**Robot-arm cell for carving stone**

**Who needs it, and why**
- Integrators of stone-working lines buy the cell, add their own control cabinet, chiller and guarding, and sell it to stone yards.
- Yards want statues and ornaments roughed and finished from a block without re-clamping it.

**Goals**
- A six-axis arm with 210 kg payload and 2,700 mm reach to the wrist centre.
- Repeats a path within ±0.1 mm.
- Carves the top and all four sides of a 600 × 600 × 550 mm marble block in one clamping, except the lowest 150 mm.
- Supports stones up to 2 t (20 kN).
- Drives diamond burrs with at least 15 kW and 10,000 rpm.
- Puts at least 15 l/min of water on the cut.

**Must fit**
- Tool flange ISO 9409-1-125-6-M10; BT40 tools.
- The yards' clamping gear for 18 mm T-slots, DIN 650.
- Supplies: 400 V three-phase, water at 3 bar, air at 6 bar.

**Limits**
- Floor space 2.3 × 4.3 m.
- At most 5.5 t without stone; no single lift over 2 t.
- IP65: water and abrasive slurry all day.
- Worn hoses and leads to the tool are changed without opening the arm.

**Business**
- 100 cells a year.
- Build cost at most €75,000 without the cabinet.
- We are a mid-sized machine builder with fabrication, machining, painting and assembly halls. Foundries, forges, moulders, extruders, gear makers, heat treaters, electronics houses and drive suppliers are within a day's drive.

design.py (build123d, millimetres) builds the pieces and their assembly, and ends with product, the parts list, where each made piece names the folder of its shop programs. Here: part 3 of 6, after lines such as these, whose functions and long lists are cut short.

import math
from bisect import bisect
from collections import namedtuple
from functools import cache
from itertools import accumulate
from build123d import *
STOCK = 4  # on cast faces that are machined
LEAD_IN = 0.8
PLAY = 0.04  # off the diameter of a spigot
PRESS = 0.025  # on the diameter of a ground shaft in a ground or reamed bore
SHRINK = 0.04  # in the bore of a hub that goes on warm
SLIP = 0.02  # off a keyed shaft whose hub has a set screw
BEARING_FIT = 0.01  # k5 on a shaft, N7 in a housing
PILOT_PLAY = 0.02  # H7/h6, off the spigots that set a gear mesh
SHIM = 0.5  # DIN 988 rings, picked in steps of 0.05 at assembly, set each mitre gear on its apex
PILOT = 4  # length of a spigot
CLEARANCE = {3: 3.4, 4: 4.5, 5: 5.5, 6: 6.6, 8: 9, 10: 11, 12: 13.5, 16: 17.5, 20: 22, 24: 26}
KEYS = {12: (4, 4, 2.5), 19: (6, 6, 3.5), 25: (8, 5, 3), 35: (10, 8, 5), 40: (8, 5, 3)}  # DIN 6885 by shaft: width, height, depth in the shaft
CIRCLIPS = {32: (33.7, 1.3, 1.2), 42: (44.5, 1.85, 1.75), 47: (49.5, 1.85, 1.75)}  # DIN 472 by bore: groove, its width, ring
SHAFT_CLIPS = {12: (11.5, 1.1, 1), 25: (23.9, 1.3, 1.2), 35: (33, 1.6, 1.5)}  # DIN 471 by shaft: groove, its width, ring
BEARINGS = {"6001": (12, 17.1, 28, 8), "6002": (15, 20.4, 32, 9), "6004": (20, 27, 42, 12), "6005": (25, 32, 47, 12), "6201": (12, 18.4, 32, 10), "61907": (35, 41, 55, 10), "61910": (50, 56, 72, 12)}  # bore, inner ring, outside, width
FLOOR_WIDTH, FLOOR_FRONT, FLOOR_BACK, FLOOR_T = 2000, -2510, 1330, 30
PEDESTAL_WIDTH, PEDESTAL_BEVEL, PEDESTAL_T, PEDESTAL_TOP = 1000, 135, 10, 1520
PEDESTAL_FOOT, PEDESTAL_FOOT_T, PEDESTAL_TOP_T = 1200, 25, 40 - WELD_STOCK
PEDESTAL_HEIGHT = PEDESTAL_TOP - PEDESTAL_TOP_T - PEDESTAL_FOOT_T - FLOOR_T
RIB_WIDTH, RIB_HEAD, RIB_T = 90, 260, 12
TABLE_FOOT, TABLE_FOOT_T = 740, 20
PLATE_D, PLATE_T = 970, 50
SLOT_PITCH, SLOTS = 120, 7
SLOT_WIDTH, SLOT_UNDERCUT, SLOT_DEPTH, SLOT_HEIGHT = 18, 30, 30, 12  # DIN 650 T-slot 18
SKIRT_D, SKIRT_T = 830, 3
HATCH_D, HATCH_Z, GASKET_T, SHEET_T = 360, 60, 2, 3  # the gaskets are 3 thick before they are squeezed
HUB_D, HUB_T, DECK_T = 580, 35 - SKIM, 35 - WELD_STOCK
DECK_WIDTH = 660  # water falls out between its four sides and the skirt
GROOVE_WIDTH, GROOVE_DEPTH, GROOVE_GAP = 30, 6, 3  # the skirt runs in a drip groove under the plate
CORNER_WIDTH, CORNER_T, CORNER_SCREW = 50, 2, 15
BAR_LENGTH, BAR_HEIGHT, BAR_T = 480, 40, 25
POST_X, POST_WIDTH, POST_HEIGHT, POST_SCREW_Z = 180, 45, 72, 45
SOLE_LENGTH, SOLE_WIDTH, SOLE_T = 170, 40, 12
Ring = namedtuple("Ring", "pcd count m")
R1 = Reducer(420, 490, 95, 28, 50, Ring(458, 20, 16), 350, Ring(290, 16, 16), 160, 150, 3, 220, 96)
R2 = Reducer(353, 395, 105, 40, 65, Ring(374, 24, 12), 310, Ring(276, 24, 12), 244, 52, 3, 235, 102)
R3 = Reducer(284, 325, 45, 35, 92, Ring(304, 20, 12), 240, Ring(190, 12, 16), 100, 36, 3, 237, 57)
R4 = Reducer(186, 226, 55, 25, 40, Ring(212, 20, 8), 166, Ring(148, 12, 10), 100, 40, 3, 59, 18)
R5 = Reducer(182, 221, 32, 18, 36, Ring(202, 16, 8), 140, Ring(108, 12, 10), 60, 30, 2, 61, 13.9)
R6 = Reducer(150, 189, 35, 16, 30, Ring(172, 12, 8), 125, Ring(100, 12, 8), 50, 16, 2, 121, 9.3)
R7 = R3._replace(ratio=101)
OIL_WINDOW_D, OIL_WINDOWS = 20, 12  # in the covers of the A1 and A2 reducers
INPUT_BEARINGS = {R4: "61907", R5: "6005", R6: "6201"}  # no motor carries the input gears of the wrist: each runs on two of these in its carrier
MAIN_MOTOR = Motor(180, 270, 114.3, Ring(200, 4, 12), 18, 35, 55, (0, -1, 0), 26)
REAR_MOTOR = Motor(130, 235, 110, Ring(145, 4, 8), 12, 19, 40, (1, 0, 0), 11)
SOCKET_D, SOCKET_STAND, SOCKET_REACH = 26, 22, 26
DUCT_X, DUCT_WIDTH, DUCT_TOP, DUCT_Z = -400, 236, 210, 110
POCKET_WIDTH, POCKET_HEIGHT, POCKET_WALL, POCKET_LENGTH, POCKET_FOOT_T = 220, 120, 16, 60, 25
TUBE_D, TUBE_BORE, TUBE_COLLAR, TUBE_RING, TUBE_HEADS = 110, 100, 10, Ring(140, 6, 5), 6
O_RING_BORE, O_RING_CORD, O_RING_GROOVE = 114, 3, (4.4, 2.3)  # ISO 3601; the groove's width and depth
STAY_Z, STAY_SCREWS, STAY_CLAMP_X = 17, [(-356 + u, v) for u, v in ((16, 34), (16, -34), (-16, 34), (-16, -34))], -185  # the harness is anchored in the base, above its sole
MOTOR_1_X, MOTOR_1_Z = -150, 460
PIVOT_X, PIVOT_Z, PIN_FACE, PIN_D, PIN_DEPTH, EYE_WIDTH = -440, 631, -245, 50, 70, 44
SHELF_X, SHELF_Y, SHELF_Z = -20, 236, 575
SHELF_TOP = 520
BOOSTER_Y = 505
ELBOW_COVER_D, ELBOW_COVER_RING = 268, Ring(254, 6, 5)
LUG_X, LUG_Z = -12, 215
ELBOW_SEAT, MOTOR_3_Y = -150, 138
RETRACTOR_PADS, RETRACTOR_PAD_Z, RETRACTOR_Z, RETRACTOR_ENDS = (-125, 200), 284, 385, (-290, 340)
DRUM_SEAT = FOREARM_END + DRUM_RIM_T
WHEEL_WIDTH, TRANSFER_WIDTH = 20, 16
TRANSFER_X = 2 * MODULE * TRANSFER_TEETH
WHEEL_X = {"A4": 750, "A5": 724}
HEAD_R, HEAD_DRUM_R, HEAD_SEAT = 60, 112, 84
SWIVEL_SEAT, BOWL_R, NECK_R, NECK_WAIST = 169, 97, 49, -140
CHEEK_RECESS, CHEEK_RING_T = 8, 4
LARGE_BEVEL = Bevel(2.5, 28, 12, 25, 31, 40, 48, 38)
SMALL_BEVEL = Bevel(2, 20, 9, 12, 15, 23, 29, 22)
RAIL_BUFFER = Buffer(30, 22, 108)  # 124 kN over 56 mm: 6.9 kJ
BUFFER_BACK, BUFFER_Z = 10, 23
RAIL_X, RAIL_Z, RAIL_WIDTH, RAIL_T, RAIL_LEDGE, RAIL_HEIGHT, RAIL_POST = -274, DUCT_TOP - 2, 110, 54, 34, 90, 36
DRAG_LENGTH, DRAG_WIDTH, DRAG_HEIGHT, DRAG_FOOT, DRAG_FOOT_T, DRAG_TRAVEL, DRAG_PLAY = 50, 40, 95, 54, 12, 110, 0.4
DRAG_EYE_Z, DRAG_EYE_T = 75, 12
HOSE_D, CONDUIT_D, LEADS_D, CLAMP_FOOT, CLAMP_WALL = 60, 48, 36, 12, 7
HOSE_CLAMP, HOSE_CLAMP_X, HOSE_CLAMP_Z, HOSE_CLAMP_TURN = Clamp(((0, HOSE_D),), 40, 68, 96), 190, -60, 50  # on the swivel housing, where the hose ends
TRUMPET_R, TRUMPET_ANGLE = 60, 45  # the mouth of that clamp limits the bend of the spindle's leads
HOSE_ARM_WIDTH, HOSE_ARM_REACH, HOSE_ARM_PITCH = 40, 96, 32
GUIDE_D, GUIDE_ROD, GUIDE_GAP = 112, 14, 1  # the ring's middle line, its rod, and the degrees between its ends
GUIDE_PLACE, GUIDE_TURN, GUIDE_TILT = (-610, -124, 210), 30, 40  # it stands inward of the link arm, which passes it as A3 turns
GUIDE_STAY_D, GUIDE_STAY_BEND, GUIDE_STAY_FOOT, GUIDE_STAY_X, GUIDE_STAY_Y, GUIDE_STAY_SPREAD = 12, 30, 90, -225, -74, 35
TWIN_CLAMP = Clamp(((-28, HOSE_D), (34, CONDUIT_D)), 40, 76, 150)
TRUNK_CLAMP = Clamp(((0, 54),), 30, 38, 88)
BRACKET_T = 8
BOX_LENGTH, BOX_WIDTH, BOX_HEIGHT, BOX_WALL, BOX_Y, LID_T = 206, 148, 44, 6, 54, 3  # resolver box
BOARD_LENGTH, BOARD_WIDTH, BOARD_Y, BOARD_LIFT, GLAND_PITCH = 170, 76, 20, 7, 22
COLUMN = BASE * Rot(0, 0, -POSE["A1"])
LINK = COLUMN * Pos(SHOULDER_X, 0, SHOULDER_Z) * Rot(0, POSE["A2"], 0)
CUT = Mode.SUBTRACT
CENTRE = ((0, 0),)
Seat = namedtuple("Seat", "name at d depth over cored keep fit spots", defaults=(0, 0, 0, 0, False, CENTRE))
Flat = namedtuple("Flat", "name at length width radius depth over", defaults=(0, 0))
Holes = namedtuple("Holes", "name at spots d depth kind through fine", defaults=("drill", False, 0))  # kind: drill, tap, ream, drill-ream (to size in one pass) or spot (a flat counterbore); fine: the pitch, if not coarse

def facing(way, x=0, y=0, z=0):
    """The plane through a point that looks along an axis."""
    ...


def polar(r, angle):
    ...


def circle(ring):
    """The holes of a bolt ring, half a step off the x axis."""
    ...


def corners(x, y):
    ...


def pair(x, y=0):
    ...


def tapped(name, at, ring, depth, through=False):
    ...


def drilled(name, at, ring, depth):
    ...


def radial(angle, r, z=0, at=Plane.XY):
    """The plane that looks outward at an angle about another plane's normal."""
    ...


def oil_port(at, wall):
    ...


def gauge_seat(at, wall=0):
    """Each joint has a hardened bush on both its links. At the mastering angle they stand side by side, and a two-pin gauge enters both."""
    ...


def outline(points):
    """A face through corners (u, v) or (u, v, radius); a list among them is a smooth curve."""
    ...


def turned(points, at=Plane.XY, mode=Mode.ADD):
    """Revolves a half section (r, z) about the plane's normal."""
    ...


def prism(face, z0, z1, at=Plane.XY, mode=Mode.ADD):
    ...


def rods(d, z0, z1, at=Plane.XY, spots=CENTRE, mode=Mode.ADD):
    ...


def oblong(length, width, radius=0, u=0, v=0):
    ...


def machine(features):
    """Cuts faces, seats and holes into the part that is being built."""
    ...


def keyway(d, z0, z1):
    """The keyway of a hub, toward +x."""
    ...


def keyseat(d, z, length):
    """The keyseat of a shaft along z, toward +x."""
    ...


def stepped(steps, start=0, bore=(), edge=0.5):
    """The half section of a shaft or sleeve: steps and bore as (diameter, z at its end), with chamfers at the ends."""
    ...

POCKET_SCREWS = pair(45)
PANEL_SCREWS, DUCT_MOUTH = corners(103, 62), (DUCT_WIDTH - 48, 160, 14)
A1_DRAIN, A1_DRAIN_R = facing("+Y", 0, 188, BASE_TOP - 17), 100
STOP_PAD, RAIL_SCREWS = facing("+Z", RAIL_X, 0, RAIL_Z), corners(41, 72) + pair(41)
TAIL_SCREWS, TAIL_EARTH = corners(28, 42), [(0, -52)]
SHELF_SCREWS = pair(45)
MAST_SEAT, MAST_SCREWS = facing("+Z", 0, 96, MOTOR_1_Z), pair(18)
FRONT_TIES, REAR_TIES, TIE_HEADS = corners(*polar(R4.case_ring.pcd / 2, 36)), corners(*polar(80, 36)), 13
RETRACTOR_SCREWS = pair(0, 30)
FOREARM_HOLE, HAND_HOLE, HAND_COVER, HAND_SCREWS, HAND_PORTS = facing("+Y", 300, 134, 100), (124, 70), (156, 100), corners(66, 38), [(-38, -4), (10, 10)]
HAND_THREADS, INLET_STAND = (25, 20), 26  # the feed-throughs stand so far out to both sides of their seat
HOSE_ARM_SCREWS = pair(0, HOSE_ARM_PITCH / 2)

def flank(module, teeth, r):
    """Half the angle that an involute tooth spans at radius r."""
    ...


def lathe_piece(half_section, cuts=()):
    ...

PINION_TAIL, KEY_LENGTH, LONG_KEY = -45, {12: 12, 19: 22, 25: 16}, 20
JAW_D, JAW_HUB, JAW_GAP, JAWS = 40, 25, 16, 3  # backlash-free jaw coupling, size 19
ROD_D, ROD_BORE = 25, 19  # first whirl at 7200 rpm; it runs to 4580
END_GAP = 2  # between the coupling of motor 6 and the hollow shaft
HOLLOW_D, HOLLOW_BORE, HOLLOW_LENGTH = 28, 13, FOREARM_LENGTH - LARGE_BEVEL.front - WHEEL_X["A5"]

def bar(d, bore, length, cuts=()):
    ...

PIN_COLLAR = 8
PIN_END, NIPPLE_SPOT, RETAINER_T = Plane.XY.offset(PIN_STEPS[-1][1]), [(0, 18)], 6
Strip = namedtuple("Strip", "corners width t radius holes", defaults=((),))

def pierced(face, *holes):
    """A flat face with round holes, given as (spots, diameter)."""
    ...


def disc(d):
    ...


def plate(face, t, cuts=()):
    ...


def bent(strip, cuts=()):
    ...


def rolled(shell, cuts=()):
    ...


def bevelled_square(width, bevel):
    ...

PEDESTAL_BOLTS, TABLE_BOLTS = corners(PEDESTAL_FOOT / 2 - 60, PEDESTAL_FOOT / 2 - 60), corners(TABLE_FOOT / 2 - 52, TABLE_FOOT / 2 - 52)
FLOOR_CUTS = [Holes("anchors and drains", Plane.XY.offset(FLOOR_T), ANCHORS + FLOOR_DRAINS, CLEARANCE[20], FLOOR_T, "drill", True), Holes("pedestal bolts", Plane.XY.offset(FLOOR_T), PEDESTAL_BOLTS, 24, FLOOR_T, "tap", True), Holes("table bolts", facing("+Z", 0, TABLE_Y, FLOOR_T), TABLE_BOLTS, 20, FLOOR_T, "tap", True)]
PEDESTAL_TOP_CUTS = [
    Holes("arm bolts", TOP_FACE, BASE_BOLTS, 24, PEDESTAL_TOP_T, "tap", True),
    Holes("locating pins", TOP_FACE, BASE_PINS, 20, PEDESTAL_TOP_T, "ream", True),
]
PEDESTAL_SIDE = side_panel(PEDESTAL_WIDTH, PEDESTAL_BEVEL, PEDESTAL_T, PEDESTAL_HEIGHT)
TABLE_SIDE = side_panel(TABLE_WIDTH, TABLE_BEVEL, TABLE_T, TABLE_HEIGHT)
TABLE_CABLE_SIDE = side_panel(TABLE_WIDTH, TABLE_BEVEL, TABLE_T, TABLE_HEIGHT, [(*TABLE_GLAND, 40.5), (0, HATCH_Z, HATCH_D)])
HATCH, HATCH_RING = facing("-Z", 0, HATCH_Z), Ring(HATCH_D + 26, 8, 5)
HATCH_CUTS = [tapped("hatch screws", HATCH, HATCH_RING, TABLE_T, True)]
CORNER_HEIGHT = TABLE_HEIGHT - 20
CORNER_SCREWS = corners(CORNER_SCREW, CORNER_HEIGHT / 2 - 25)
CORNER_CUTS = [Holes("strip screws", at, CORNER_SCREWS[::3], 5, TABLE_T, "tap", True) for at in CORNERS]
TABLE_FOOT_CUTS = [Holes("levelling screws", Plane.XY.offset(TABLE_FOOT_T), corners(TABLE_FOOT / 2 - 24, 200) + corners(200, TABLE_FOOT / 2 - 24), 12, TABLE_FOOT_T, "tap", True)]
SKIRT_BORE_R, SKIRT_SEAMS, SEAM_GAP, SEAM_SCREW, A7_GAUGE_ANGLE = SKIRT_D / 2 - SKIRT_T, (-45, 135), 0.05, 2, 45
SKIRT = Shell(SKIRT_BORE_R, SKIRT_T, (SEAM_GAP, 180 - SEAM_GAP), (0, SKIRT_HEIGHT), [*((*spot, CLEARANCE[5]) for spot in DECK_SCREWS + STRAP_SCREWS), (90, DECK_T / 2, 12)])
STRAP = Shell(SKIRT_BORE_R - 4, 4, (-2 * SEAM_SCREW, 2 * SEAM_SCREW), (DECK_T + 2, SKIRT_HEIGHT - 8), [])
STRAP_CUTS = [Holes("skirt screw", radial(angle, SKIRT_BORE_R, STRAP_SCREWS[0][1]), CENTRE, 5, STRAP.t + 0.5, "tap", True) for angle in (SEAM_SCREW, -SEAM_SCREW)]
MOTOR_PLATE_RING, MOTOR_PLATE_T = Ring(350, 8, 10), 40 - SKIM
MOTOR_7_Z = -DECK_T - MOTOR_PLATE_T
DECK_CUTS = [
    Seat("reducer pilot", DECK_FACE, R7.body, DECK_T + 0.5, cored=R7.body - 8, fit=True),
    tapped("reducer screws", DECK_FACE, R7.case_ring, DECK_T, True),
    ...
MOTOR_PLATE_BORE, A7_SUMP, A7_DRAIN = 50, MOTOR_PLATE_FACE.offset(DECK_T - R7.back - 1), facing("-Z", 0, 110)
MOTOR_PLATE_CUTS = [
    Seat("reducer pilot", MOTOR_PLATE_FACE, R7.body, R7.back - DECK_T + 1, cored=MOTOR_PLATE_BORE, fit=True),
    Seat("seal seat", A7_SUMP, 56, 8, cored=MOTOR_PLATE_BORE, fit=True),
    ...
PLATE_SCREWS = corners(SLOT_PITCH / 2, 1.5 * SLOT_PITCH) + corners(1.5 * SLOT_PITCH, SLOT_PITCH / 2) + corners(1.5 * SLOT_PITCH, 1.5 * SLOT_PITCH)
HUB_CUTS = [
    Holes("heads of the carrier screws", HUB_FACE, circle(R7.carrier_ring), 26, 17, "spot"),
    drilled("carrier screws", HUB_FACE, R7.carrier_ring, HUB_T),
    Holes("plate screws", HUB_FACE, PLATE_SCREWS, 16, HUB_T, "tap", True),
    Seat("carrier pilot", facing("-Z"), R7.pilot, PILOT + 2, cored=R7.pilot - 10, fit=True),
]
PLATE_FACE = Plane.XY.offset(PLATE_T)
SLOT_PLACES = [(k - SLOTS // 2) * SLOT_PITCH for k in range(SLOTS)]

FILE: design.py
A7_FILLER = PLATE_FACE.offset(-SLOT_DEPTH)  # in the middle crossing of the slots, over the reducer's bore
PLATE_CUTS = [
    Seat("drip groove", facing("-Z"), SKIRT_D + GROOVE_WIDTH, GROOVE_DEPTH, keep=SKIRT_D - GROOVE_WIDTH),
    Holes("screw heads", PLATE_FACE, PLATE_SCREWS, 26, 20, "spot"),
    Holes("screws", PLATE_FACE, PLATE_SCREWS, CLEARANCE[16], PLATE_T, "drill", True),
    oil_port(A7_FILLER, PLATE_T - SLOT_DEPTH),
    gauge_seat(radial(A7_GAUGE_ANGLE, PLATE_D / 2, (PLATE_T - SLOT_DEPTH) / 2)),
]


def floor_flat():
    return oblong(FLOOR_WIDTH, FLOOR_BACK - FLOOR_FRONT, 10, 0, (FLOOR_BACK + FLOOR_FRONT) / 2)


def pedestal_foot_flat():
    return pierced(oblong(PEDESTAL_FOOT, PEDESTAL_FOOT, 10), (PEDESTAL_BOLTS, CLEARANCE[24]), (CENTRE, 700))


def pedestal_top_flat():
    return pierced(bevelled_square(PEDESTAL_WIDTH, PEDESTAL_BEVEL), (CENTRE, 400))


def rib_flat():
    return outline([(0, 0), (RIB_WIDTH, 0), (RIB_WIDTH, PEDESTAL_HEIGHT - 420), (RIB_HEAD, PEDESTAL_HEIGHT - 40), (RIB_HEAD, PEDESTAL_HEIGHT), (0, PEDESTAL_HEIGHT)])


def table_foot_flat():
    return pierced(oblong(TABLE_FOOT, TABLE_FOOT, 70), (TABLE_BOLTS, CLEARANCE[20]), (CENTRE, 520))


def deck_flat():
    with BuildSketch() as flat:
        Rectangle(DECK_WIDTH, DECK_WIDTH)
        Circle(SKIRT_BORE_R, mode=Mode.INTERSECT)
        Circle(R7.body / 2 - STOCK, mode=CUT)
    return flat.face()


def motor_plate_flat():
    return pierced(disc(380), (CENTRE, MOTOR_PLATE_BORE))


def hub_flat():
    return pierced(disc(HUB_D), (CENTRE, R7.pilot - 10))


def make_floor_plate():
    return plate(floor_flat(), FLOOR_T, FLOOR_CUTS)


def make_pedestal_foot():
    return plate(pedestal_foot_flat(), PEDESTAL_FOOT_T)


def make_pedestal_side():
    return bent(PEDESTAL_SIDE)


def make_pedestal_rib():
    return plate(rib_flat(), RIB_T)


def make_pedestal_top():
    return plate(pedestal_top_flat(), PEDESTAL_TOP_T, PEDESTAL_TOP_CUTS)


def make_table_foot():
    return plate(table_foot_flat(), TABLE_FOOT_T, TABLE_FOOT_CUTS)


def make_table_side():
    return bent(TABLE_SIDE, CORNER_CUTS)


def make_table_cable_side():
    return bent(TABLE_CABLE_SIDE, HATCH_CUTS + CORNER_CUTS)


def make_table_deck():
    return plate(deck_flat(), DECK_T, DECK_CUTS)


def make_table_skirt():
    return rolled(SKIRT)


def make_skirt_strap():
    return rolled(STRAP, STRAP_CUTS)


def corner_strip_flat():
    return pierced(oblong(CORNER_WIDTH, CORNER_HEIGHT, 3), (CORNER_SCREWS, CLEARANCE[5]))


def make_corner_strip():
    return plate(corner_strip_flat(), CORNER_T)


def make_motor_plate():
    return plate(motor_plate_flat(), MOTOR_PLATE_T, MOTOR_PLATE_CUTS)


def make_table_hub():
    return plate(hub_flat(), HUB_T, HUB_CUTS)


def make_table_plate():
    neck, wide, floor = SLOT_WIDTH / 2, SLOT_UNDERCUT / 2, PLATE_T - SLOT_DEPTH
    half = [(neck, PLATE_T), (neck, floor + SLOT_HEIGHT), (wide, floor + SLOT_HEIGHT), (wide, floor)]
    slot = outline(half + [(-u, v) for u, v in half[::-1]])
    with BuildPart() as table:
        rods(PLATE_D, 0, PLATE_T)
        for side in (Plane.XZ, Plane.YZ):
            extrude([side * Pos(place, 0) * slot for place in SLOT_PLACES], PLATE_D, both=True, mode=CUT)
        machine(PLATE_CUTS)
    return table.part


# ---------------------------------------------------------------- block clamps and fork pockets
POST_CUTS = [Holes("pressure screw", facing("-Y", 0, -SOLE_WIDTH / 2, POST_SCREW_Z), CENTRE, 12, SOLE_WIDTH, "tap", True)]


def sole_flat():
    return pierced(oblong(SOLE_LENGTH, SOLE_WIDTH, 4), (pair(SLOT_PITCH / 2), CLEARANCE[16]))


def pocket_foot_flat():
    return oblong(120, 104, 16)


POCKET_FOOT_CUTS = [Holes("screws", Plane.XY.offset(POCKET_FOOT_T), POCKET_SCREWS, CLEARANCE[12], POCKET_FOOT_T, "drill", True)]


def make_clamp_bar():
    return plate(oblong(BAR_T, BAR_HEIGHT), BAR_LENGTH)


def make_clamp_post():
    return plate(oblong(POST_WIDTH, SOLE_WIDTH), POST_HEIGHT, POST_CUTS)


def make_clamp_sole():
    return plate(sole_flat(), SOLE_T)


def make_pocket_foot():
    return plate(pocket_foot_flat(), POCKET_FOOT_T, POCKET_FOOT_CUTS)


def make_fork_pocket():
    with BuildPart() as pocket:
        with BuildSketch():
            RectangleRounded(POCKET_WIDTH, POCKET_HEIGHT, POCKET_WALL + 10)
            RectangleRounded(POCKET_WIDTH - 2 * POCKET_WALL, POCKET_HEIGHT - 2 * POCKET_WALL, 10, mode=CUT)
        extrude(amount=POCKET_LENGTH)
    return pocket.part


# ---------------------------------------------------------------- drag stop of A1
# The column's dog pushes it to one end of the rail or the other, which lets A1 turn more than once round
# It carries the buffer, which is crushed in line between the dog and a post of the rail
RAIL_RUN = 2 * DRAG_TRAVEL + RAIL_BUFFER.length
RAIL_TOP, RAIL_FLOOR, RAIL_LENGTH = Plane.XY.offset(RAIL_T), RAIL_LEDGE - 13, RAIL_RUN + 2 * RAIL_POST
RAIL_CUTS = [
    Flat("track of the foot", facing("-Z"), DRAG_FOOT, RAIL_RUN, 11, DRAG_FOOT_T),
    Flat("run between the posts", RAIL_TOP, RAIL_WIDTH + 24, RAIL_RUN, 11, over=RAIL_HEIGHT - RAIL_T),
    Flat("room of the dog", facing("+Z", RAIL_BUFFER.d / 2 + 32, 0, RAIL_T), 60, RAIL_LENGTH + 24, 11, over=RAIL_HEIGHT - RAIL_T),
    Flat("room of the A1 screws", facing("+Z", RAIL_WIDTH / 2 - 18, 0, RAIL_T), 60, 240, 11, RAIL_T - RAIL_LEDGE),
    Flat("slot", RAIL_TOP, DRAG_WIDTH, RAIL_RUN - 2, 11, RAIL_T - DRAG_FOOT_T + 0.5),
    Holes("screw heads", RAIL_TOP, RAIL_SCREWS, 20, RAIL_T - RAIL_FLOOR, "spot"),
    Holes("screws", RAIL_TOP, RAIL_SCREWS, CLEARANCE[12], RAIL_T, "drill", True),
]
DRAG_CUTS = [
    *[Flat("flank", radial(angle, (DRAG_WIDTH - DRAG_PLAY) / 2, DRAG_FOOT_T - DRAG_PLAY + DRAG_HEIGHT / 2), DRAG_LENGTH + 24, DRAG_HEIGHT, 11, over=(DRAG_FOOT - DRAG_WIDTH) / 2) for angle in (0, 180)],
    *[Flat("cheek", radial(angle, DRAG_EYE_T / 2, RAIL_T + 28), DRAG_WIDTH + 24, 60, 11, over=(DRAG_LENGTH - DRAG_EYE_T) / 2) for angle in (90, 270)],
    Seat("eye", radial(90, DRAG_EYE_T / 2, DRAG_EYE_Z), RAIL_BUFFER.d + 0.1, DRAG_EYE_T + 1, fit=True),
]


def make_stop_rail():
    return plate(oblong(RAIL_WIDTH, RAIL_LENGTH), RAIL_HEIGHT, RAIL_CUTS)


def make_drag_stop():
    return plate(oblong(DRAG_FOOT - DRAG_PLAY, DRAG_LENGTH), DRAG_HEIGHT, DRAG_CUTS)


# ---------------------------------------------------------------- panels and brackets
PANEL_T = 4
PANEL_PORTS = {"motors": (0, 48), "spindle": (58, -12), "data": (8, -4), "signals": (-30, -4), "earth": (30, -58)}
PANEL_FITTINGS = [(-72, 4), (-72, -24), (-72, -52), (-46, -38), (-18, -38)]
INLET_SCREWS = corners(65, 16)  # heavy-duty housing, size 24 B
PANEL_CUTS = [Holes("inlet screws", facing("+Z", *PANEL_PORTS["motors"], PANEL_T), INLET_SCREWS, 4, PANEL_T, "tap", True)]
# The spindle's dress pack begins at this plate on the column, where it is unplugged to be changed
INTERFACE_SPOT, INTERFACE_SCREWS = (98, -158), [(-26, y) for y in (32, -32)]
INTERFACE_PORTS = {"power": (0, 70), "signals": (36, 100), **{medium: (25 * (k - 1.5), 128) for k, medium in enumerate(("cool in", "cool out", "water 1", "water 2"))}}  # across, up
INTERFACE_THREADS = {"power": 50}  # the others are M16
INTERFACE_PLATE = Strip([(-40, 0), (0, 0), (0, 144)], 104, 4, 6, [(0, 40 + x, y, CLEARANCE[8]) for x, y in INTERFACE_SCREWS] + [(1, z, y, INTERFACE_THREADS.get(port, 16) + 0.4) for port, (y, z) in INTERFACE_PORTS.items()])
MAST = Strip([(0, 400), (0, 0), (46, 0)], 108, 6, 8, [(0, 22, y, CLEARANCE[8]) for _, y in pair(0, TRUNK_CLAMP.span / 2)] + [(1, 32, y, CLEARANCE[8]) for y, _ in MAST_SCREWS])
BOOSTER_SCREWS = corners(24, 24)
BOOSTER_SHELF = Strip([(0, SHELF_Z - SHELF_TOP + 28), (0, 0), (BOOSTER_Y - SHELF_Y + 32, 0)], 130, BRACKET_T, 10,
                      [(0, 28, y, CLEARANCE[10]) for y, _ in SHELF_SCREWS] + [(1, BOOSTER_Y - SHELF_Y - BRACKET_T + u, v, CLEARANCE[8]) for u, v in BOOSTER_SCREWS])
TAIL_CLAMP = (-160, -120)
BOX_SCREWS, LID_SCREWS, BOARD_SCREWS = corners(70, 54), corners(BOX_LENGTH / 2 - 6, BOX_WIDTH / 2 - 6), [(x, y) for x in (-80, 0, 80) for y in (-20, 33)]
GLAND_PLACES = [(k - 3) * GLAND_PITCH for k in range(7)]
SOCKET_PEGS = [(x + u, 4.6 - BOARD_WIDTH / 2) for x in GLAND_PLACES for u in ((0,) if x == GLAND_PLACES[-1] else (-2.35, 2.35))]  # Micro-Fit 43045
RETRACTOR_FEET = [(x, y) for x in (-60, 265) for y in (72, -72)]
BRACKET_FACE = Plane.XY.offset(BRACKET_T)
GUIDE = Plane(Pos(GUIDE_PLACE) * Rot(0, 0, -GUIDE_TURN) * Rot(0, -GUIDE_TILT, 0))


def clamp_screws(clamp, place, across=(0, 1)):
    return [(place[0] + side * across[0] * clamp.span / 2, place[1] + side * across[1] * clamp.span / 2) for side in (1, -1)]


TAIL_PLATE_CUTS = [Holes("clamp screws", BRACKET_FACE, clamp_screws(TWIN_CLAMP, TAIL_CLAMP), 8, BRACKET_T, "tap", True), Holes("box screws", BRACKET_FACE, [(u, v + BOX_Y) for u, v in BOX_SCREWS], 5, BRACKET_T, "tap", True),
                   Holes("interface screws", facing("+Z", *INTERFACE_SPOT, BRACKET_T), INTERFACE_SCREWS, 8, BRACKET_T, "tap", True)]
STAY_CUTS = [Holes("clamp screws", BRACKET_FACE, clamp_screws(TRUNK_CLAMP, (STAY_CLAMP_X, 0)), 8, BRACKET_T, "tap", True)]

HOSE_ARM_CUTS = [Holes("clamp screws", BRACKET_FACE, clamp_screws(HOSE_CLAMP, (0, HOSE_ARM_REACH)), 8, BRACKET_T, "tap", True)]
RETRACTOR_PLATE_CUTS = [Holes("retractor screws", BRACKET_FACE, RETRACTOR_FEET, 8, BRACKET_T, "tap", True)]


def panel_blank():
    return pierced(oblong(DUCT_WIDTH - 4, 186, 10), (PANEL_SCREWS, CLEARANCE[6]))


def panel_flat():
    with BuildSketch() as flat:
        add(pierced(panel_blank(), (PANEL_FITTINGS, 16.4), ([PANEL_PORTS["spindle"]], 40.4), ([PANEL_PORTS["data"], PANEL_PORTS["signals"]], 20.4), ([PANEL_PORTS["earth"]], CLEARANCE[8])))
        with Locations(PANEL_PORTS["motors"]):
            RectangleRounded(114, 38, 2, mode=CUT)
    return flat.face()


def tail_plate_flat():
    return pierced(outline([(104, -30, 8), (104, 130, 8), (-106, 130, 8), (-184, -30, 8), (-184, -210, 8), (104, -210, 8), (104, -108, 8), (-60, -108, 20), (-60, -62, 20), (48, -62, 8)]), (TAIL_SCREWS, CLEARANCE[8]), (TAIL_EARTH, CLEARANCE[6]))


def retractor_plate_flat():
    return pierced(oblong(510, 172, 20, 45), ([(x, v) for x in RETRACTOR_PADS for _, v in RETRACTOR_SCREWS], CLEARANCE[10]), ([(10, 0), (120, 0)], 80))


def hose_arm_flat():
    root, tip = -HOSE_ARM_PITCH / 2 - 14, HOSE_ARM_REACH + HOSE_CLAMP.span / 2 + 14
    return pierced(oblong(HOSE_ARM_WIDTH, tip - root, 6, v=(root + tip) / 2), (HOSE_ARM_SCREWS, CLEARANCE[8]))


def retainer_flat():
    return pierced(disc(66), (CENTRE, CLEARANCE[12]), (NIPPLE_SPOT, 10))


def cheek_ring_flat():
    """It spreads the load of the A5 screws over the light alloy."""
    return pierced(disc(128), (CENTRE, 86), (circle(R5.carrier_ring), CLEARANCE[10]))


def lid_flat():
    return pierced(oblong(BOX_LENGTH, BOX_WIDTH), (LID_SCREWS, CLEARANCE[4]))


def hand_cover_flat():
    return pierced(oblong(*HAND_COVER, 14), (HAND_SCREWS, CLEARANCE[5]), *(([port], d + 0.5) for port, d in zip(HAND_PORTS, HAND_THREADS)))


def hatch_flat():
    return pierced(disc(HATCH_D + 50), (circle(HATCH_RING), CLEARANCE[5]))


def elbow_cover_flat():
    return pierced(disc(ELBOW_COVER_D), (circle(ELBOW_COVER_RING), CLEARANCE[5]))


def make_elbow_cover():
    return plate(elbow_cover_flat(), SHEET_T)


def make_hand_cover():
    return plate(hand_cover_flat(), SHEET_T)


def make_table_hatch():
    return plate(hatch_flat(), SHEET_T)


def make_connector_panel():
    return plate(panel_flat(), PANEL_T, PANEL_CUTS)


def stay_flat():
    rear, front, half = STAY_SCREWS[-1][0] - 14, STAY_CLAMP_X + 18, TRUNK_CLAMP.span / 2 + 12
    return pierced(outline([(rear, -half, 10), (front, -half, 10), (front, half, 10), (rear, half, 10)]), (STAY_SCREWS, CLEARANCE[8]))


def make_base_stay():
    return plate(stay_flat(), BRACKET_T, STAY_CUTS)


def make_interface_plate():
    return bent(INTERFACE_PLATE)


def make_cable_mast():
    return bent(MAST)


def make_booster_shelf():
    return bent(BOOSTER_SHELF)


def make_tail_plate():
    return plate(tail_plate_flat(), BRACKET_T, TAIL_PLATE_CUTS)


def make_retractor_plate():
    return plate(retractor_plate_flat(), BRACKET_T, RETRACTOR_PLATE_CUTS)


def make_hose_arm():
    return plate(hose_arm_flat(), BRACKET_T, HOSE_ARM_CUTS)


def make_guide_ring():
    with BuildPart() as ring:
        with BuildSketch(Plane.XZ.rotated((0, 0, GUIDE_GAP / 2))):
            with Locations((GUIDE_D / 2, 0)):
                Circle(GUIDE_ROD / 2)
        revolve(axis=Axis.Z, revolution_arc=360 - GUIDE_GAP)
    return ring.part


def stay_corners(side):
    """A stay's foot lies on the retractor plate (side 1) or under it (-1), and its tip lies across the ring."""
    knee = Vector(GUIDE_STAY_X, GUIDE_STAY_Y, RETRACTOR_PAD_Z + (BRACKET_T + side * (BRACKET_T + GUIDE_STAY_D)) / 2)
    spot = radial(GUIDE_TURN - side * GUIDE_STAY_SPREAD, GUIDE_D / 2, 0, GUIDE)
    leg, apart = spot.origin - knee, (GUIDE_ROD + GUIDE_STAY_D) / 2
    crossing = spot.origin + spot.x_dir.cross(leg).normalized() * (apart + PLAY)
    return [knee + Vector(GUIDE_STAY_FOOT, 0), knee, crossing + (crossing - knee).normalized() * (GUIDE_ROD / 2)]


def guide_stay(side):
    foot, knee, tip = stay_corners(side)
    with BuildPart() as stay:
        with BuildLine():
            FilletPolyline(foot, knee, tip, radius=GUIDE_STAY_BEND)
        with BuildSketch(facing("-X", *foot)):
            Circle(GUIDE_STAY_D / 2)
        sweep()
    return stay.part


def make_upper_stay():
    return guide_stay(1)


def make_lower_stay():
    return guide_stay(-1)


def make_pin_retainer():
    return plate(retainer_flat(), RETAINER_T)


def make_cheek_ring():
    return plate(cheek_ring_flat(), CHEEK_RING_T)


# ---------------------------------------------------------------- resolver box and board
BOX_FLOOR = 14
BOX_TOP, GLAND_FACE = Plane.XY.offset(BOX_HEIGHT), facing("-Y", 0, -BOX_WIDTH / 2, BOX_FLOOR + 12)
BOX_CUTS = [
    Flat("room", BOX_TOP, BOX_LENGTH - 2 * BOX_WALL, BOX_WIDTH - 2 * BOX_WALL, 12, BOX_HEIGHT - BOX_FLOOR),
    Holes("lid screws", BOX_TOP, LID_SCREWS, 4, 10, "tap"),
    Holes("board spacers", facing("+Z", 0, BOARD_Y, BOX_FLOOR), BOARD_SCREWS, 3, 7, "tap"),
    Holes("box screws", Plane.XY.offset(BOX_FLOOR), BOX_SCREWS, CLEARANCE[5], BOX_FLOOR, "spot", True),
    Holes("heads of the tail screws", facing("-Z", 0, -BOX_Y), TAIL_SCREWS[2:], 15, 9, "spot"),
    Holes("glands", GLAND_FACE, [(x, 0) for x in GLAND_PLACES], 12, BOX_WALL, "tap", True, 1.5),
]


def resolver_nets(n):
    """The pins of a resolver socket: excitation, sine, cosine and temperature sensor, then their returns."""
    return [f"EXC{n}_P", f"SIN{n}_P", f"COS{n}_P", f"TEMP{n}", f"EXC{n}_N", f"SIN{n}_N", f"COS{n}_N", "GND"]


def make_resolver_box():
    return plate(oblong(BOX_LENGTH, BOX_WIDTH), BOX_HEIGHT, BOX_CUTS)


def make_box_lid():
    return plate(lid_flat(), LID_T)


def make_resolver_board():
    return plate(pierced(oblong(BOARD_LENGTH, BOARD_WIDTH), (BOARD_SCREWS, 3.2), (SOCKET_PEGS, 3)), 1.6)


# ================================================================ standard parts
CAP_HEADS = {3: (5.5, 2.5), 4: (7, 3), 5: (8.5, 4), 6: (10, 5), 8: (13, 6), 10: (16, 8), 12: (18, 10), 16: (24, 14)}  # head, key
HEXAGONS = {6: (10, 4, 5.2), 8: (13, 5.3, 6.8), 12: (18, 7.5, 10.8), 16: (24, 10, 14.8), 20: (30, 12.5, 18), 24: (36, 15, 21.5)}  # across flats, head, nut


def hexagon(across, z0, z1, at=Plane.XY, mode=Mode.ADD):
    prism(outline([polar(across / math.sqrt(3), 60 * k) for k in range(6)]), z0, z1, at, mode)


@cache
def cap_screw(d, length):
    head, key = CAP_HEADS[d]
    with BuildPart() as screw:
        turned([(0, -length), (d / 2, -length), (d / 2, 0), (head / 2, 0), (head / 2, 0.9 * d), (head / 2 - 0.09 * d, d), (0, d)])
        hexagon(key, 0.45 * d, d, mode=CUT)
    return screw.part


@cache
def hexagon_bolt(d, length):
    with BuildPart() as bolt:
        rods(d, -length, 0)
        hexagon(HEXAGONS[d][0], 0, HEXAGONS[d][1])
    return bolt.part


@cache
def nut(d, across=None, height=None):
    with BuildPart() as piece:
        hexagon(across or HEXAGONS[d][0], 0, height or HEXAGONS[d][2])
        rods(d, 0, 30, mode=CUT)
    return piece.part


@cache
def inner_ring(name):
    bore, ring, _, width = BEARINGS[name]
    return bar(ring, bore, width)


@cache
def outer_ring(name):
    _, ring, outside, width = BEARINGS[name]
    return bar(outside, ring + 0.1, width)


@cache
def grooved_rings(name):
    """The inner and outer ring of a deep-groove ball bearing."""
    bore, ring, outside, width = BEARINGS[name]
    track = [(ring / 2, 0), (ring / 2, width / 4), (ring / 2 + width / 4, width / 2), (ring / 2, 3 * width / 4), (ring / 2, width)]
    return {"inner": lathe_piece([(bore / 2, 0), *track, (bore / 2, width)]), "outer": lathe_piece([(outside / 2, 0), (outside / 2, width), *((r + 0.03, z) for r, z in track[::-1])])}


def shaft_seal(d, outside, width, dust_lip=False):
    """Its lip stands on the shaft, without its preload and garter spring"""
    r, o = d / 2, outside / 2
    heel = [(r + 1, 2), (r + 0.03, 0.5), (r + 0.03, 0)] if dust_lip else [(r + 1, 0)]
    return lathe_piece([*heel, (o, 0), (o, width), (o - 2, width), (o - 2, 2), (r + 2.5, 2), (r + 2.5, width - 1), (r + 0.03, width - 2)])


def o_ring():
    with BuildPart() as ring:
        Torus((O_RING_BORE + O_RING_CORD) / 2, O_RING_CORD / 2)
    return ring.part


@cache
def key(d, length=0):
    """DIN 6885 A, lying in its keyseat."""
    width, height, depth = KEYS[d]
    with BuildPart() as piece:
        prism(oblong(length or KEY_LENGTH[d], width, width / 2), -depth, height - depth)
    return piece.part


@cache
def set_screw(d=6):
    """As long as it is thick; its tip points to -z."""
    with BuildPart() as screw:
        turned(stepped([(d, 0)], -d, edge=d / 10))
        hexagon(d / 2, -0.38 * d, 0, mode=CUT)
    return screw.part


def flat_sided_pin(d, shank, length):
    """Its shank is pressed in; its head bears only along x, across the line to the round pin or pilot."""
    with BuildPart() as pin:
        turned(stepped([(d + PRESS, shank), (d - SLIP, length)], edge=1))
        for side in (1, -1):
            prism(oblong(d + 2, d / 2, v=side * 0.425 * d), shank, length, mode=CUT)
    return pin.part


def grease_nipple():
    with BuildPart() as nipple:
        turned([(0, -5.5), (3, -5.5), (3, 8), (2.2, 9), (2.2, 11), (3.25, 12.5), (2, 15), (0, 15)])
        hexagon(7, 0, 8)
    return nipple.part


def circlip(bore):
    """DIN 472, as it sits in its groove."""
    d, _, t = CIRCLIPS[bore]
    with BuildPart() as ring:
        prism(pierced(disc(d), ([(0.6, 0)], 0.84 * d)), 0, t)
        prism(oblong(d, 5, u=d / 2), 0, t, mode=CUT)
    return ring.part


def shaft_clip(d):
    """DIN 471, as it sits in its groove."""
    groove, _, t = SHAFT_CLIPS[d]
    with BuildPart() as ring:
        prism(pierced(Pos(-0.4, 0) * disc(1.1 * d + 2), (CENTRE, groove)), 0, t)
        prism(oblong(d, 2, u=d / 2), 0, t, mode=CUT)
    return ring.part


def end_cap(d):
    """A steel cup whose rubber coat of 0.7 is squeezed by 0.1, drawn as one solid"""
    return lathe_piece(stepped([(d + 0.2, 0)], -6))


def gasket(cover, opening):
    with BuildPart() as foam:
        prism(cover, 0, GASKET_T)
        prism(opening, 0, GASKET_T, mode=CUT)
    return foam.part


def oil_plug():
    with BuildPart() as plug:
        turned(stepped([(18, 0), (23, 4)], -12))
        hexagon(8, -4, 4, mode=CUT)
    return plug.part


def taper_plug(d=18):
    """DIN 906, pitch 1.5, without its taper"""
    with BuildPart() as plug:
        turned(stepped([(d, 0)], -10, edge=1))
        hexagon({12: 6, 18: 8}[d], -5, 0, mode=CUT)
    return plug.part


def buffer(tube):
    """Its screw goes through the open end and holds it by its back."""
    return lathe_piece(stepped([(tube.d, tube.length)], bore=[(CLEARANCE[8], BUFFER_BACK), (tube.bore, tube.length)]))


def t_nut():
    with BuildPart() as piece:
        prism(oblong(28, 28), -10, 0)
        prism(oblong(SLOT_WIDTH - 0.3, 28), 0, 10)
        rods(16, -10, 10, mode=CUT)
    return piece.part


def board_spacer():
    with BuildPart() as spacer:
        hexagon(5.5, 0, 7)
        rods(3, -6, 0)
        rods(3, 1.5, 7, mode=CUT)
    return spacer.part


@cache
def bushing(thread, inside, across, body, outside, bore, depth=0):
    """A gland, panel socket or hose union: its thread points to -z, its hexagon lies on z = 0."""
    with BuildPart() as piece:
        turned(stepped([(thread, 0), (body, outside)], -inside))
        hexagon(across, 0, 3.5)
        rods(bore, outside - depth if depth else -inside, outside, mode=CUT)
    return piece.part


@cache
def feed_through(thread, across, socket):
    """A panel feed-through with the same socket at both ends; the inner one passes the panel's hole and the lock nut."""
    with BuildPart() as piece:
        turned(stepped([(socket, -10), (thread, 0), (socket, INLET_STAND)], -INLET_STAND))
        hexagon(across, 0, 3.5)
        for mouth in (facing("+Z", z=INLET_STAND), facing("-Z", z=-INLET_STAND)):
            prism(pierced(disc(socket - 3), (CENTRE, socket - 6)), -12, 0, mouth, CUT)
    return piece.part


def motor_inlet():
    with BuildPart() as inlet:
        prism(pierced(oblong(140, 44, 4), (INLET_SCREWS, CLEARANCE[4])), 0, 4)
        prism(oblong(120, 43, 5), 4, 28)
        prism(oblong(112, 36, 3), -PANEL_T - 6, 0)
        prism(oblong(111, 35, 3), 12, 28, mode=CUT)
    return inlet.part


@cache
def hose_clamp(clamp):
    """It stands on z = 0, and the hoses run along x."""
    with BuildPart() as piece:
        with BuildSketch(Plane.YZ):
            Rectangle(clamp.span + 20, CLAMP_FOOT, align=(Align.CENTER, Align.MIN))
            Rectangle(clamp.span - 44, clamp.height, align=(Align.CENTER, Align.MIN))
            for wall, mode in ((CLAMP_WALL, Mode.ADD), (0, CUT)):
                for place, d in clamp.bores:
                    with Locations((place, clamp.height)):
                        Circle(d / 2 + wall, mode=mode)
        extrude(amount=clamp.width / 2, both=True)
        if clamp is HOSE_CLAMP:
            inner, outer = [[tuple(Vector(LEADS_D / 2 + TRUMPET_R, clamp.width / 2) + polar(r, 180 - TRUMPET_ANGLE * k / 3))[:2] for k in range(4)] for r in (TRUMPET_R, TRUMPET_R - CLAMP_WALL)]
            turned([inner, outer[-1], (HOSE_D / 2 + CLAMP_WALL, clamp.width / 2)], facing("+X", z=clamp.height))
        rods(CLEARANCE[8], 0, CLAMP_FOOT, spots=pair(0, clamp.span / 2), mode=CUT)
    return piece.part


@cache
def mitre_gear(gear):
    """A straight bevel gear for shafts at right angles, with its apex at the origin."""
    c, m = math.sqrt(0.5), gear.module
    cone = m * gear.teeth * c

    def gap(distance):
        """The gap between two teeth: an involute on the back cone, seen from the apex."""
        side = [Vector(*polar(r * c, 180 / gear.teeth - math.degrees(flank(m, gear.teeth / c, r)) / c), cone / c - r * c) for r in (cone - 1.25 * m, cone, cone + 1.15 * m)]
        side = [p * (distance / (c * (p.X + p.Z))) for p in side]
        other = [Vector(p.X, -p.Y, p.Z) for p in side[::-1]]
        return Wire([Edge.make_three_point_arc(*side), Edge.make_line(side[2], other[0]), Edge.make_three_point_arc(*other), Edge.make_line(other[2], side[0])])

    toe, r = 1 - gear.face / cone, (gear.bore - SHRINK * (gear is LARGE_BEVEL)) / 2
    with BuildPart() as wheel:
        turned([(r, gear.front), (cone * toe / c - gear.front, gear.front), ((cone + m) * c * toe, (cone - m) * c * toe), ((cone + m) * c, (cone - m) * c), (cone / c - gear.back, gear.back), (gear.hub_d / 2, gear.back), (gear.hub_d / 2, gear.hub), (r, gear.hub)])
        one = Solid.make_loft([gap(cone - gear.face - 2), gap(cone + 2)], True)
        add([Rot(0, 0, (k + 0.5) * 360 / gear.teeth) * one for k in range(gear.teeth)], mode=CUT)
        keyway(gear.bore, gear.front, gear.hub)
    return wheel.part


def shaft_key(d, z0, z1):
    """The key that a bought shaft comes with."""
    width, height, depth = KEYS[d]
    prism(oblong(height, width, u=d / 2 - depth + height / 2), z0, z1)


HUB_SCREW_Z = {"A1": 22, "A2": 22, "A3": 22, "A7": 13}


def hub_screw(d, bore, z):
    """A set screw's hole, a quarter turn from the key."""
    return Holes("set screw", facing("+Y", 0, d / 2, z), CENTRE, 6, (d - bore) / 2 + 0.7, "spot", True)


MOTOR_6_SCREW = hub_screw(32, 19, 6)._replace(at=radial(180 - 180 / SMALL_BEVEL.teeth, 16, 6))
JAW_SCREW = hub_screw(JAW_D, 19, -JAW_HUB / 2)


def motor_coupling():
    """A web between its bores keeps the oil from the motor, and hands the mitre gear's thrust to the motor's shaft."""
    length = 56 - END_GAP
    with BuildPart() as coupling:
        turned(stepped([(32, length)]))
        for d, z0, z1 in ((19, 0, 27 + SHIM), (12, 30, length)):
            rods(d, z0, z1, mode=CUT)
            keyway(d, z0, z1)
        machine([MOTOR_6_SCREW])
    return coupling.part


def jaw(angle, span, root):
    return outline([polar(r, angle + side * span / 2) for r, side in ((root, -1), (JAW_D / 2 - 0.6, -1), (JAW_D / 2 - 0.6, 1), (root, 1))])


@cache
def jaw_hub(bore):
    """Its jaws point to +z; their tips are pointed, so that they find the spider blind."""
    with BuildPart() as hub:
        turned(stepped([(JAW_D, 0)], -JAW_HUB, [(bore, 0)]))
        for k in range(JAWS):
            loft([Pos(0, 0, z) * jaw(360 * k / JAWS, share * 90 / JAWS, 14) for z, share in ((0, 1), (JAW_GAP - 5, 1), (JAW_GAP - 2, 0.3))], ruled=True)
        if bore != ROD_D:
            keyway(bore, -JAW_HUB, 0)
            machine([JAW_SCREW])
    return hub.part


def spider():
    """As it sits squeezed between the jaws."""
    with BuildPart() as star:
        prism(pierced(disc(26), (CENTRE, 18)), 0.5, JAW_GAP - 0.5)
        for k in range(2 * JAWS):
            prism(jaw((k + 0.5) * 180 / JAWS, 90 / JAWS, 12), 0.5, JAW_GAP - 0.5)
    return star.part


# ================================================================ servo motors: the flange lies on z = 0, the shaft points to +z
def socket_places(motor):
    """Where the power and the resolver socket turn toward their mouths."""
    x, z = motor.side / 2 + SOCKET_STAND, 58 - motor.length
    return [Vector(x, -18, z), Vector(x, 18, z)] if motor.mouth[2] else [Vector(x, 0, z + 42), Vector(x, 0, z)]


@cache
def servo(motor):
    half, rear, journal = motor.side / 2, 22 - motor.length, motor.shaft + 6
    room, magnets, seat = round(0.39 * motor.side), round(0.23 * motor.side), journal / 2 + 11
    winding = (rear + 70, -28)
    with BuildPart() as housing:
        prism(pierced(oblong(motor.side, motor.side, 0.14 * motor.side), (circle(motor.ring), CLEARANCE[motor.ring.m])), -motor.plate, 0)
        with BuildSketch() as waist:
            Rectangle(motor.side, motor.side)
            with Locations(*corners(half, half)):
                notch = motor.side - motor.ring.pcd / math.sqrt(2) + CAP_HEADS[motor.ring.m][0] + 6
                RectangleRounded(notch, notch, 8, mode=CUT)
        prism(waist.face(), rear, -motor.plate)
        turned([(0, -motor.length), (0.3 * motor.side, -motor.length, 6), (0.31 * motor.side, rear), (0, rear)])
        rods(8, rear - 4, rear, spots=[polar(0.39 * motor.side, angle) for angle in range(0, 360, 90)])  # screws of the end shield
        for z in (rear + 18, -motor.plate - 16):
            prism(oblong(motor.side + 2, motor.side + 2).make_holes([oblong(motor.side - 2, motor.side - 2).outer_wire()]), z, z + 1.5, mode=CUT)  # seams of the end shields
        turned(stepped([(motor.spigot - PLAY, PILOT)], -1))
        for place in socket_places(motor):
            rods(SOCKET_D + 4, -SOCKET_STAND - 2, 15, Plane(place, z_dir=(1, 0, 0)))
            rods(SOCKET_D, 0, SOCKET_REACH, Plane(place, z_dir=motor.mouth))
        turned([(0, rear - 17), (0.24 * motor.side, rear - 17), (0.24 * motor.side, rear + 4), (seat, rear + 4), (seat, rear + 18), (room, rear + 18), (room, -20), (seat, -20), (seat, -6), (journal / 2 + 0.05, -6), (journal / 2 + 0.05, PILOT), (0, PILOT)], mode=CUT)
    with BuildPart() as rotor:
        turned(stepped([(journal, rear + 22), (2 * room - 12, rear + 28), (journal, winding[0] + 14), (2 * magnets, winding[1] - 14), (journal, 2), (motor.shaft - SLIP, motor.reach)], rear - 14))
        shaft_key(motor.shaft, 10, motor.reach - 3)
    a, b = winding
    return {
        "housing": housing.part,
        "stator": lathe_piece([(magnets + 4, a), (room - 4, a, 4), (room - 4, a + 14), (room, a + 14), (room, b - 14), (room - 4, b - 14), (room - 4, b, 4), (magnets + 4, b), (magnets + 1, b - 14), (magnets + 1, a + 14)]),
        "brake": lathe_piece(stepped([(2 * room, rear + 60)], rear + 28.3, [(journal + 6, rear + 60)])),
        "resolver": lathe_piece(stepped([(0.48 * motor.side, rear + 1)], rear - 15, [(journal + 1, rear + 1)])),
        "front bearing": lathe_piece(stepped([(2 * seat, -6)], -20, [(journal + 0.06, -6)])),
        "rear bearing": lathe_piece(stepped([(2 * seat, rear + 18)], rear + 4, [(journal + 0.06, rear + 18)])),
        "rotor": rotor.part,
    }


# ================================================================ cycloidal reducers: the case's flange lies on z = 0, the output faces +z
def level(reducer, share):
    return round(share * (reducer.back + reducer.out)) - reducer.back


def input_seats(r):
    """Where the two bearings of an input gear begin. Each goes in from its own end of the carrier, against a shoulder."""
    return level(r, 0.16), r.out - 8 - BEARINGS[INPUT_BEARINGS[r]][3]


def carrier_mouth(r):
    return BEARINGS[INPUT_BEARINGS[r]][2] if r in INPUT_BEARINGS else r.stem + 2


@cache
def cycloidal(r):
    rc, length = r.carrier / 2, r.back + r.out
    ri = round(rc + (r.body / 2 - rc) * 0.45)
    crank = (ri + r.stem / 2) / 2 - 1
    pin, lobes, roller = round(0.03 * rc, 1), 23, min(0.06 * length, 0.7 * (ri - rc))
    bore = TUBE_D + 4 if r is R1 else r.stem + 2
    post = round(min(rc - 3 * pin - crank, crank - bore / 2) * 1.1)
    cranks, posts = ([polar(crank, turn + 360 * k / r.cranks) for k in range(r.cranks)] for turn in (0, 180 / r.cranks))
    width, hub = round(0.16 * length), carrier_mouth(r) + 6 if r in INPUT_BEARINGS else bore
    races = [(z, z + width) for z in (level(r, 0.16), level(r, 0.61))]
    seal = (level(r, 0.79), level(r, 0.89))

    def vee(z0, z1, radius, tip):
        mid, half = (z0 + z1) / 2, radius - tip
        return [(radius, mid - half), (tip, mid), (radius, mid + half)]

    with BuildPart() as case:
        turned(stepped([(r.body - PILOT_PLAY, 0), (r.flange, r.thick), (r.body, r.out - 5)], -r.back, [(2 * ri, races[0][1]), (r.carrier + 2, races[1][0]), (2 * ri, r.out - 5)], LEAD_IN))
        rods(2 * pin, races[0][1] + 1, races[1][0] - 1, spots=circle(Ring(r.carrier + 2, lobes + 1, 0)))
        machine([drilled("case screws", Plane.XY.offset(r.thick), r.case_ring, r.thick)])
        if r is R4:
            rods(CLEARANCE[6], 0, r.thick, spots=FRONT_TIES, mode=CUT)
    with BuildPart() as carrier:
        turned([(bore / 2, races[0][0]), (rc, races[0][0]), *vee(*races[0], rc, rc - roller - 0.06), (rc, races[0][1]), (bore / 2, races[0][1])])
        rods(post, races[0][1], races[1][0], spots=posts)
        spigot = (r.pilot - PILOT_PLAY) / 2
        turned([(bore / 2, races[1][0]), (rc, races[1][0]), *vee(*races[1], rc, rc - roller - 0.06), (rc, r.out), (spigot, r.out), (spigot, r.out + PILOT - 0.5), (spigot - 0.5, r.out + PILOT), (bore / 2, r.out + PILOT)])
        rods(0.8 * post, races[0][0], races[0][1], spots=cranks, mode=CUT)
        machine(carrier_holes(r))
        if r in INPUT_BEARINGS:
            (rear, front), (*_, outside, wide) = input_seats(r), BEARINGS[INPUT_BEARINGS[r]]
            rods(hub, rear, rear + wide + 3)
            rods(outside - 4, rear, front, mode=CUT)
            machine([Seat("bearing seat", face, outside - BEARING_FIT, depth, fit=True) for face, depth in ((facing("-Z", z=rear), wide), (facing("+Z", z=r.out + PILOT), r.out + PILOT - front))])
        if r is R2:
            machine([Seat("motor pilot", Plane.XY.offset(r.out + PILOT), MAIN_MOTOR.spigot, PILOT + 2, fit=True)])
        if r is R1:
            rods(9, races[1][0], r.out, spots=[(0, -A1_DRAIN_R)], mode=CUT)  # oil way to the base's drain
    with BuildPart() as lobed:
        steps = 4 * lobes
        rim = Edge.make_spline([Vector(polar(rc - 1.6 * pin + 0.5 * pin * math.cos(math.pi * k / 2), 360 * k / steps)) for k in range(steps)], periodic=True)
        prism(pierced(Face(Wire([rim])), (cranks, 0.8 * post), (posts, post + 3), (CENTRE, hub + 2)), 0, (races[1][0] - races[0][1] - 3) / 2)
    with BuildPart() as shaft:
        turned(stepped([(2 * crank - r.stem - 0.6, level(r, 0.13)), (0.8 * post, races[1][0])], 1 - r.back))
    bearing = lathe_piece([(ri, 0), (rc + 0.5, 0), *vee(0, width, rc + 0.5, rc - roller), (rc + 0.5, width), (ri, width)])
    return {
        "case": [case.part],
        "bearing": [Pos(0, 0, z) * bearing for z, _ in races],
        "seal": [facing("-Z", z=seal[1]) * shaft_seal(r.carrier, 2 * ri, seal[1] - seal[0], dust_lip=True)],  # its open side faces the oil
        "carrier": [carrier.part],
        "disc": [Pos(0, 0, z) * lobed.part for z in (races[0][1] + 1, (races[0][1] + races[1][0] + 1) / 2)],
        "crank": [Pos(u, v) * shaft.part for u, v in cranks],
    }


def carrier_holes(r):
    holes = [tapped("output screws", Plane.XY.offset(r.out), r.carrier_ring, round(1.75 * r.carrier_ring.m))]
    return holes + [tapped("motor screws", Plane.XY.offset(r.out + PILOT), MAIN_MOTOR.ring, 20)] * (r is R2)


def motor_pinion(axis, motor, steps):
    """A reducer's input gear on a motor's shaft, in the motor's frame."""
    with BuildPart() as gear:
        turned(stepped(steps, 8))
        rods(motor.shaft, 8, motor.reach, mode=CUT)
        keyway(motor.shaft, 8, motor.reach)
        machine([hub_screw(steps[0][0], motor.shaft, HUB_SCREW_Z[axis])])
    return gear.part


INPUT_CUTS = {R5: [keyseat(25, LARGE_BEVEL.front + 9 - HEAD_SEAT, KEY_LENGTH[25])], R6: [keyseat(12, TRANSFER_X + SMALL_BEVEL.front + 7 - SWIVEL_SEAT, KEY_LENGTH[12])]}


def stub_pinion(r, d, start, end, bore=0):
    """A reducer's input gear with a keyed stub, in the reducer's frame. Its shoulder and a circlip hold it in its two bearings."""
    (rear, front), (journal, *_, wide) = input_seats(r), BEARINGS[INPUT_BEARINGS[r]]
    (groove, groove_width, _), top = SHAFT_CLIPS[journal], r.out - 3
    seats = [(journal + BEARING_FIT, rear + wide), (journal - 0.2, front), (journal + BEARING_FIT, front + wide), (groove, front + wide + groove_width), (journal - PLAY, top)]
    with BuildPart() as gear:
        turned(stepped([(d + PRESS, end), *([(r.stem + 4, end + 3)] if bore else []), (r.stem, rear), *seats], start, [(bore, top)] if bore else ()))
        if r in INPUT_CUTS:
            machine([cut._replace(width=cut.width - PRESS, radius=(cut.width - PRESS) / 2) for cut in INPUT_CUTS[r]])  # P9
        else:
            shaft_key(d, start + 2, end - 2)
    return gear.part


@cache
def input_gears():
    return {
        "A1": motor_pinion("A1", MAIN_MOTOR, [(52, 50), (44, 71)]),
        "A2": motor_pinion("A2", MAIN_MOTOR, [(R2.stem, R2.back + R2.out + PILOT + 3)]),
        "A3": motor_pinion("A3", MAIN_MOTOR, [(52, 64), (R3.stem, MOTOR_3_Y - ELBOW_SEAT)]),
        "A4": stub_pinion(R4, R4.stem, WHEEL_X["A4"] - DRUM_SEAT, WHEEL_X["A4"] + WHEEL_WIDTH - DRUM_SEAT, HOLLOW_D + 1),
        "A5": stub_pinion(R5, LARGE_BEVEL.bore, LARGE_BEVEL.front - HEAD_SEAT, LARGE_BEVEL.hub + SHIM - HEAD_SEAT),
        "A6": stub_pinion(R6, SMALL_BEVEL.bore, TRANSFER_X + SMALL_BEVEL.front - SWIVEL_SEAT, TRANSFER_X + SMALL_BEVEL.hub + SHIM - SWIVEL_SEAT),
        "A7": motor_pinion("A7", REAR_MOTOR, [(R7.stem, -MOTOR_7_Z)]),
    }


def reducer_cover(r, bore):
    """Oil and air pass a ring of windows near the wall of the case."""
    with BuildPart() as cover:
        turned(stepped([(r.body - 4, -r.back)], -r.back - 3, [(bore, -r.back)]))
        rods(OIL_WINDOW_D, -r.back - 3, -r.back, spots=circle(Ring(r.carrier, OIL_WINDOWS, 0)), mode=CUT)
    return cover.part


def centre_gear():
    top = level(R1, 0.16) - 0.1
    return lathe_piece(stepped([(2 * -MOTOR_1_X - 44.6, -R1.back - 3.1), (R1.stem - 10.1, 0.1 - R1.back), (R1.stem, top)], -R1.back - 18, [(TUBE_D + 4, top)]))


# ================================================================ counterbalance: along x from the rear pivot; its pins lie along y
ALONG = facing("+X")
LUG_AT = (COLUMN.inverse() * LINK * Pos(LUG_X, 0, LUG_Z)).position
BALANCE_Y = PIN_FACE - PIN_COLLAR - 0.2 - EYE_WIDTH / 2
BALANCE_LENGTH = math.hypot(LUG_AT.X - PIVOT_X, LUG_AT.Z - PIVOT_Z)
BALANCE = COLUMN * Pos(PIVOT_X, BALANCE_Y, PIVOT_Z) * Rot(0, -math.degrees(math.atan2(LUG_AT.Z - PIVOT_Z, LUG_AT.X - PIVOT_X)), 0)
MANIFOLD_X, VESSEL_Z = 320, 112
EYE_SEALS = [facing(way).offset(EYE_WIDTH / 2 - 5) for way in ("+Y", "-Y")]
BALANCE_BORE = 55  # with the 32 rod it pulls 26 to 35 kN and takes up to 7400 Nm off A2
BALANCE_SHUT, BALANCE_STROKE = 571, 290  # between its eyes; the stroke outlasts the crushed buffer of A2
PISTON_X, PISTON_T = 66, 35
BORE_END = PISTON_X + PISTON_T + BALANCE_STROKE + 12  # the port lies beyond the piston's stroke
GLAND_X = BORE_END + 26


def eye(d):
    rods(d, -EYE_WIDTH / 2, EYE_WIDTH / 2, facing("+Y"))
    rods(PIN_D, -EYE_WIDTH, EYE_WIDTH, facing("+Y"), mode=CUT)
    for side in EYE_SEALS:
        rods(62, 0, 5, side, mode=CUT)
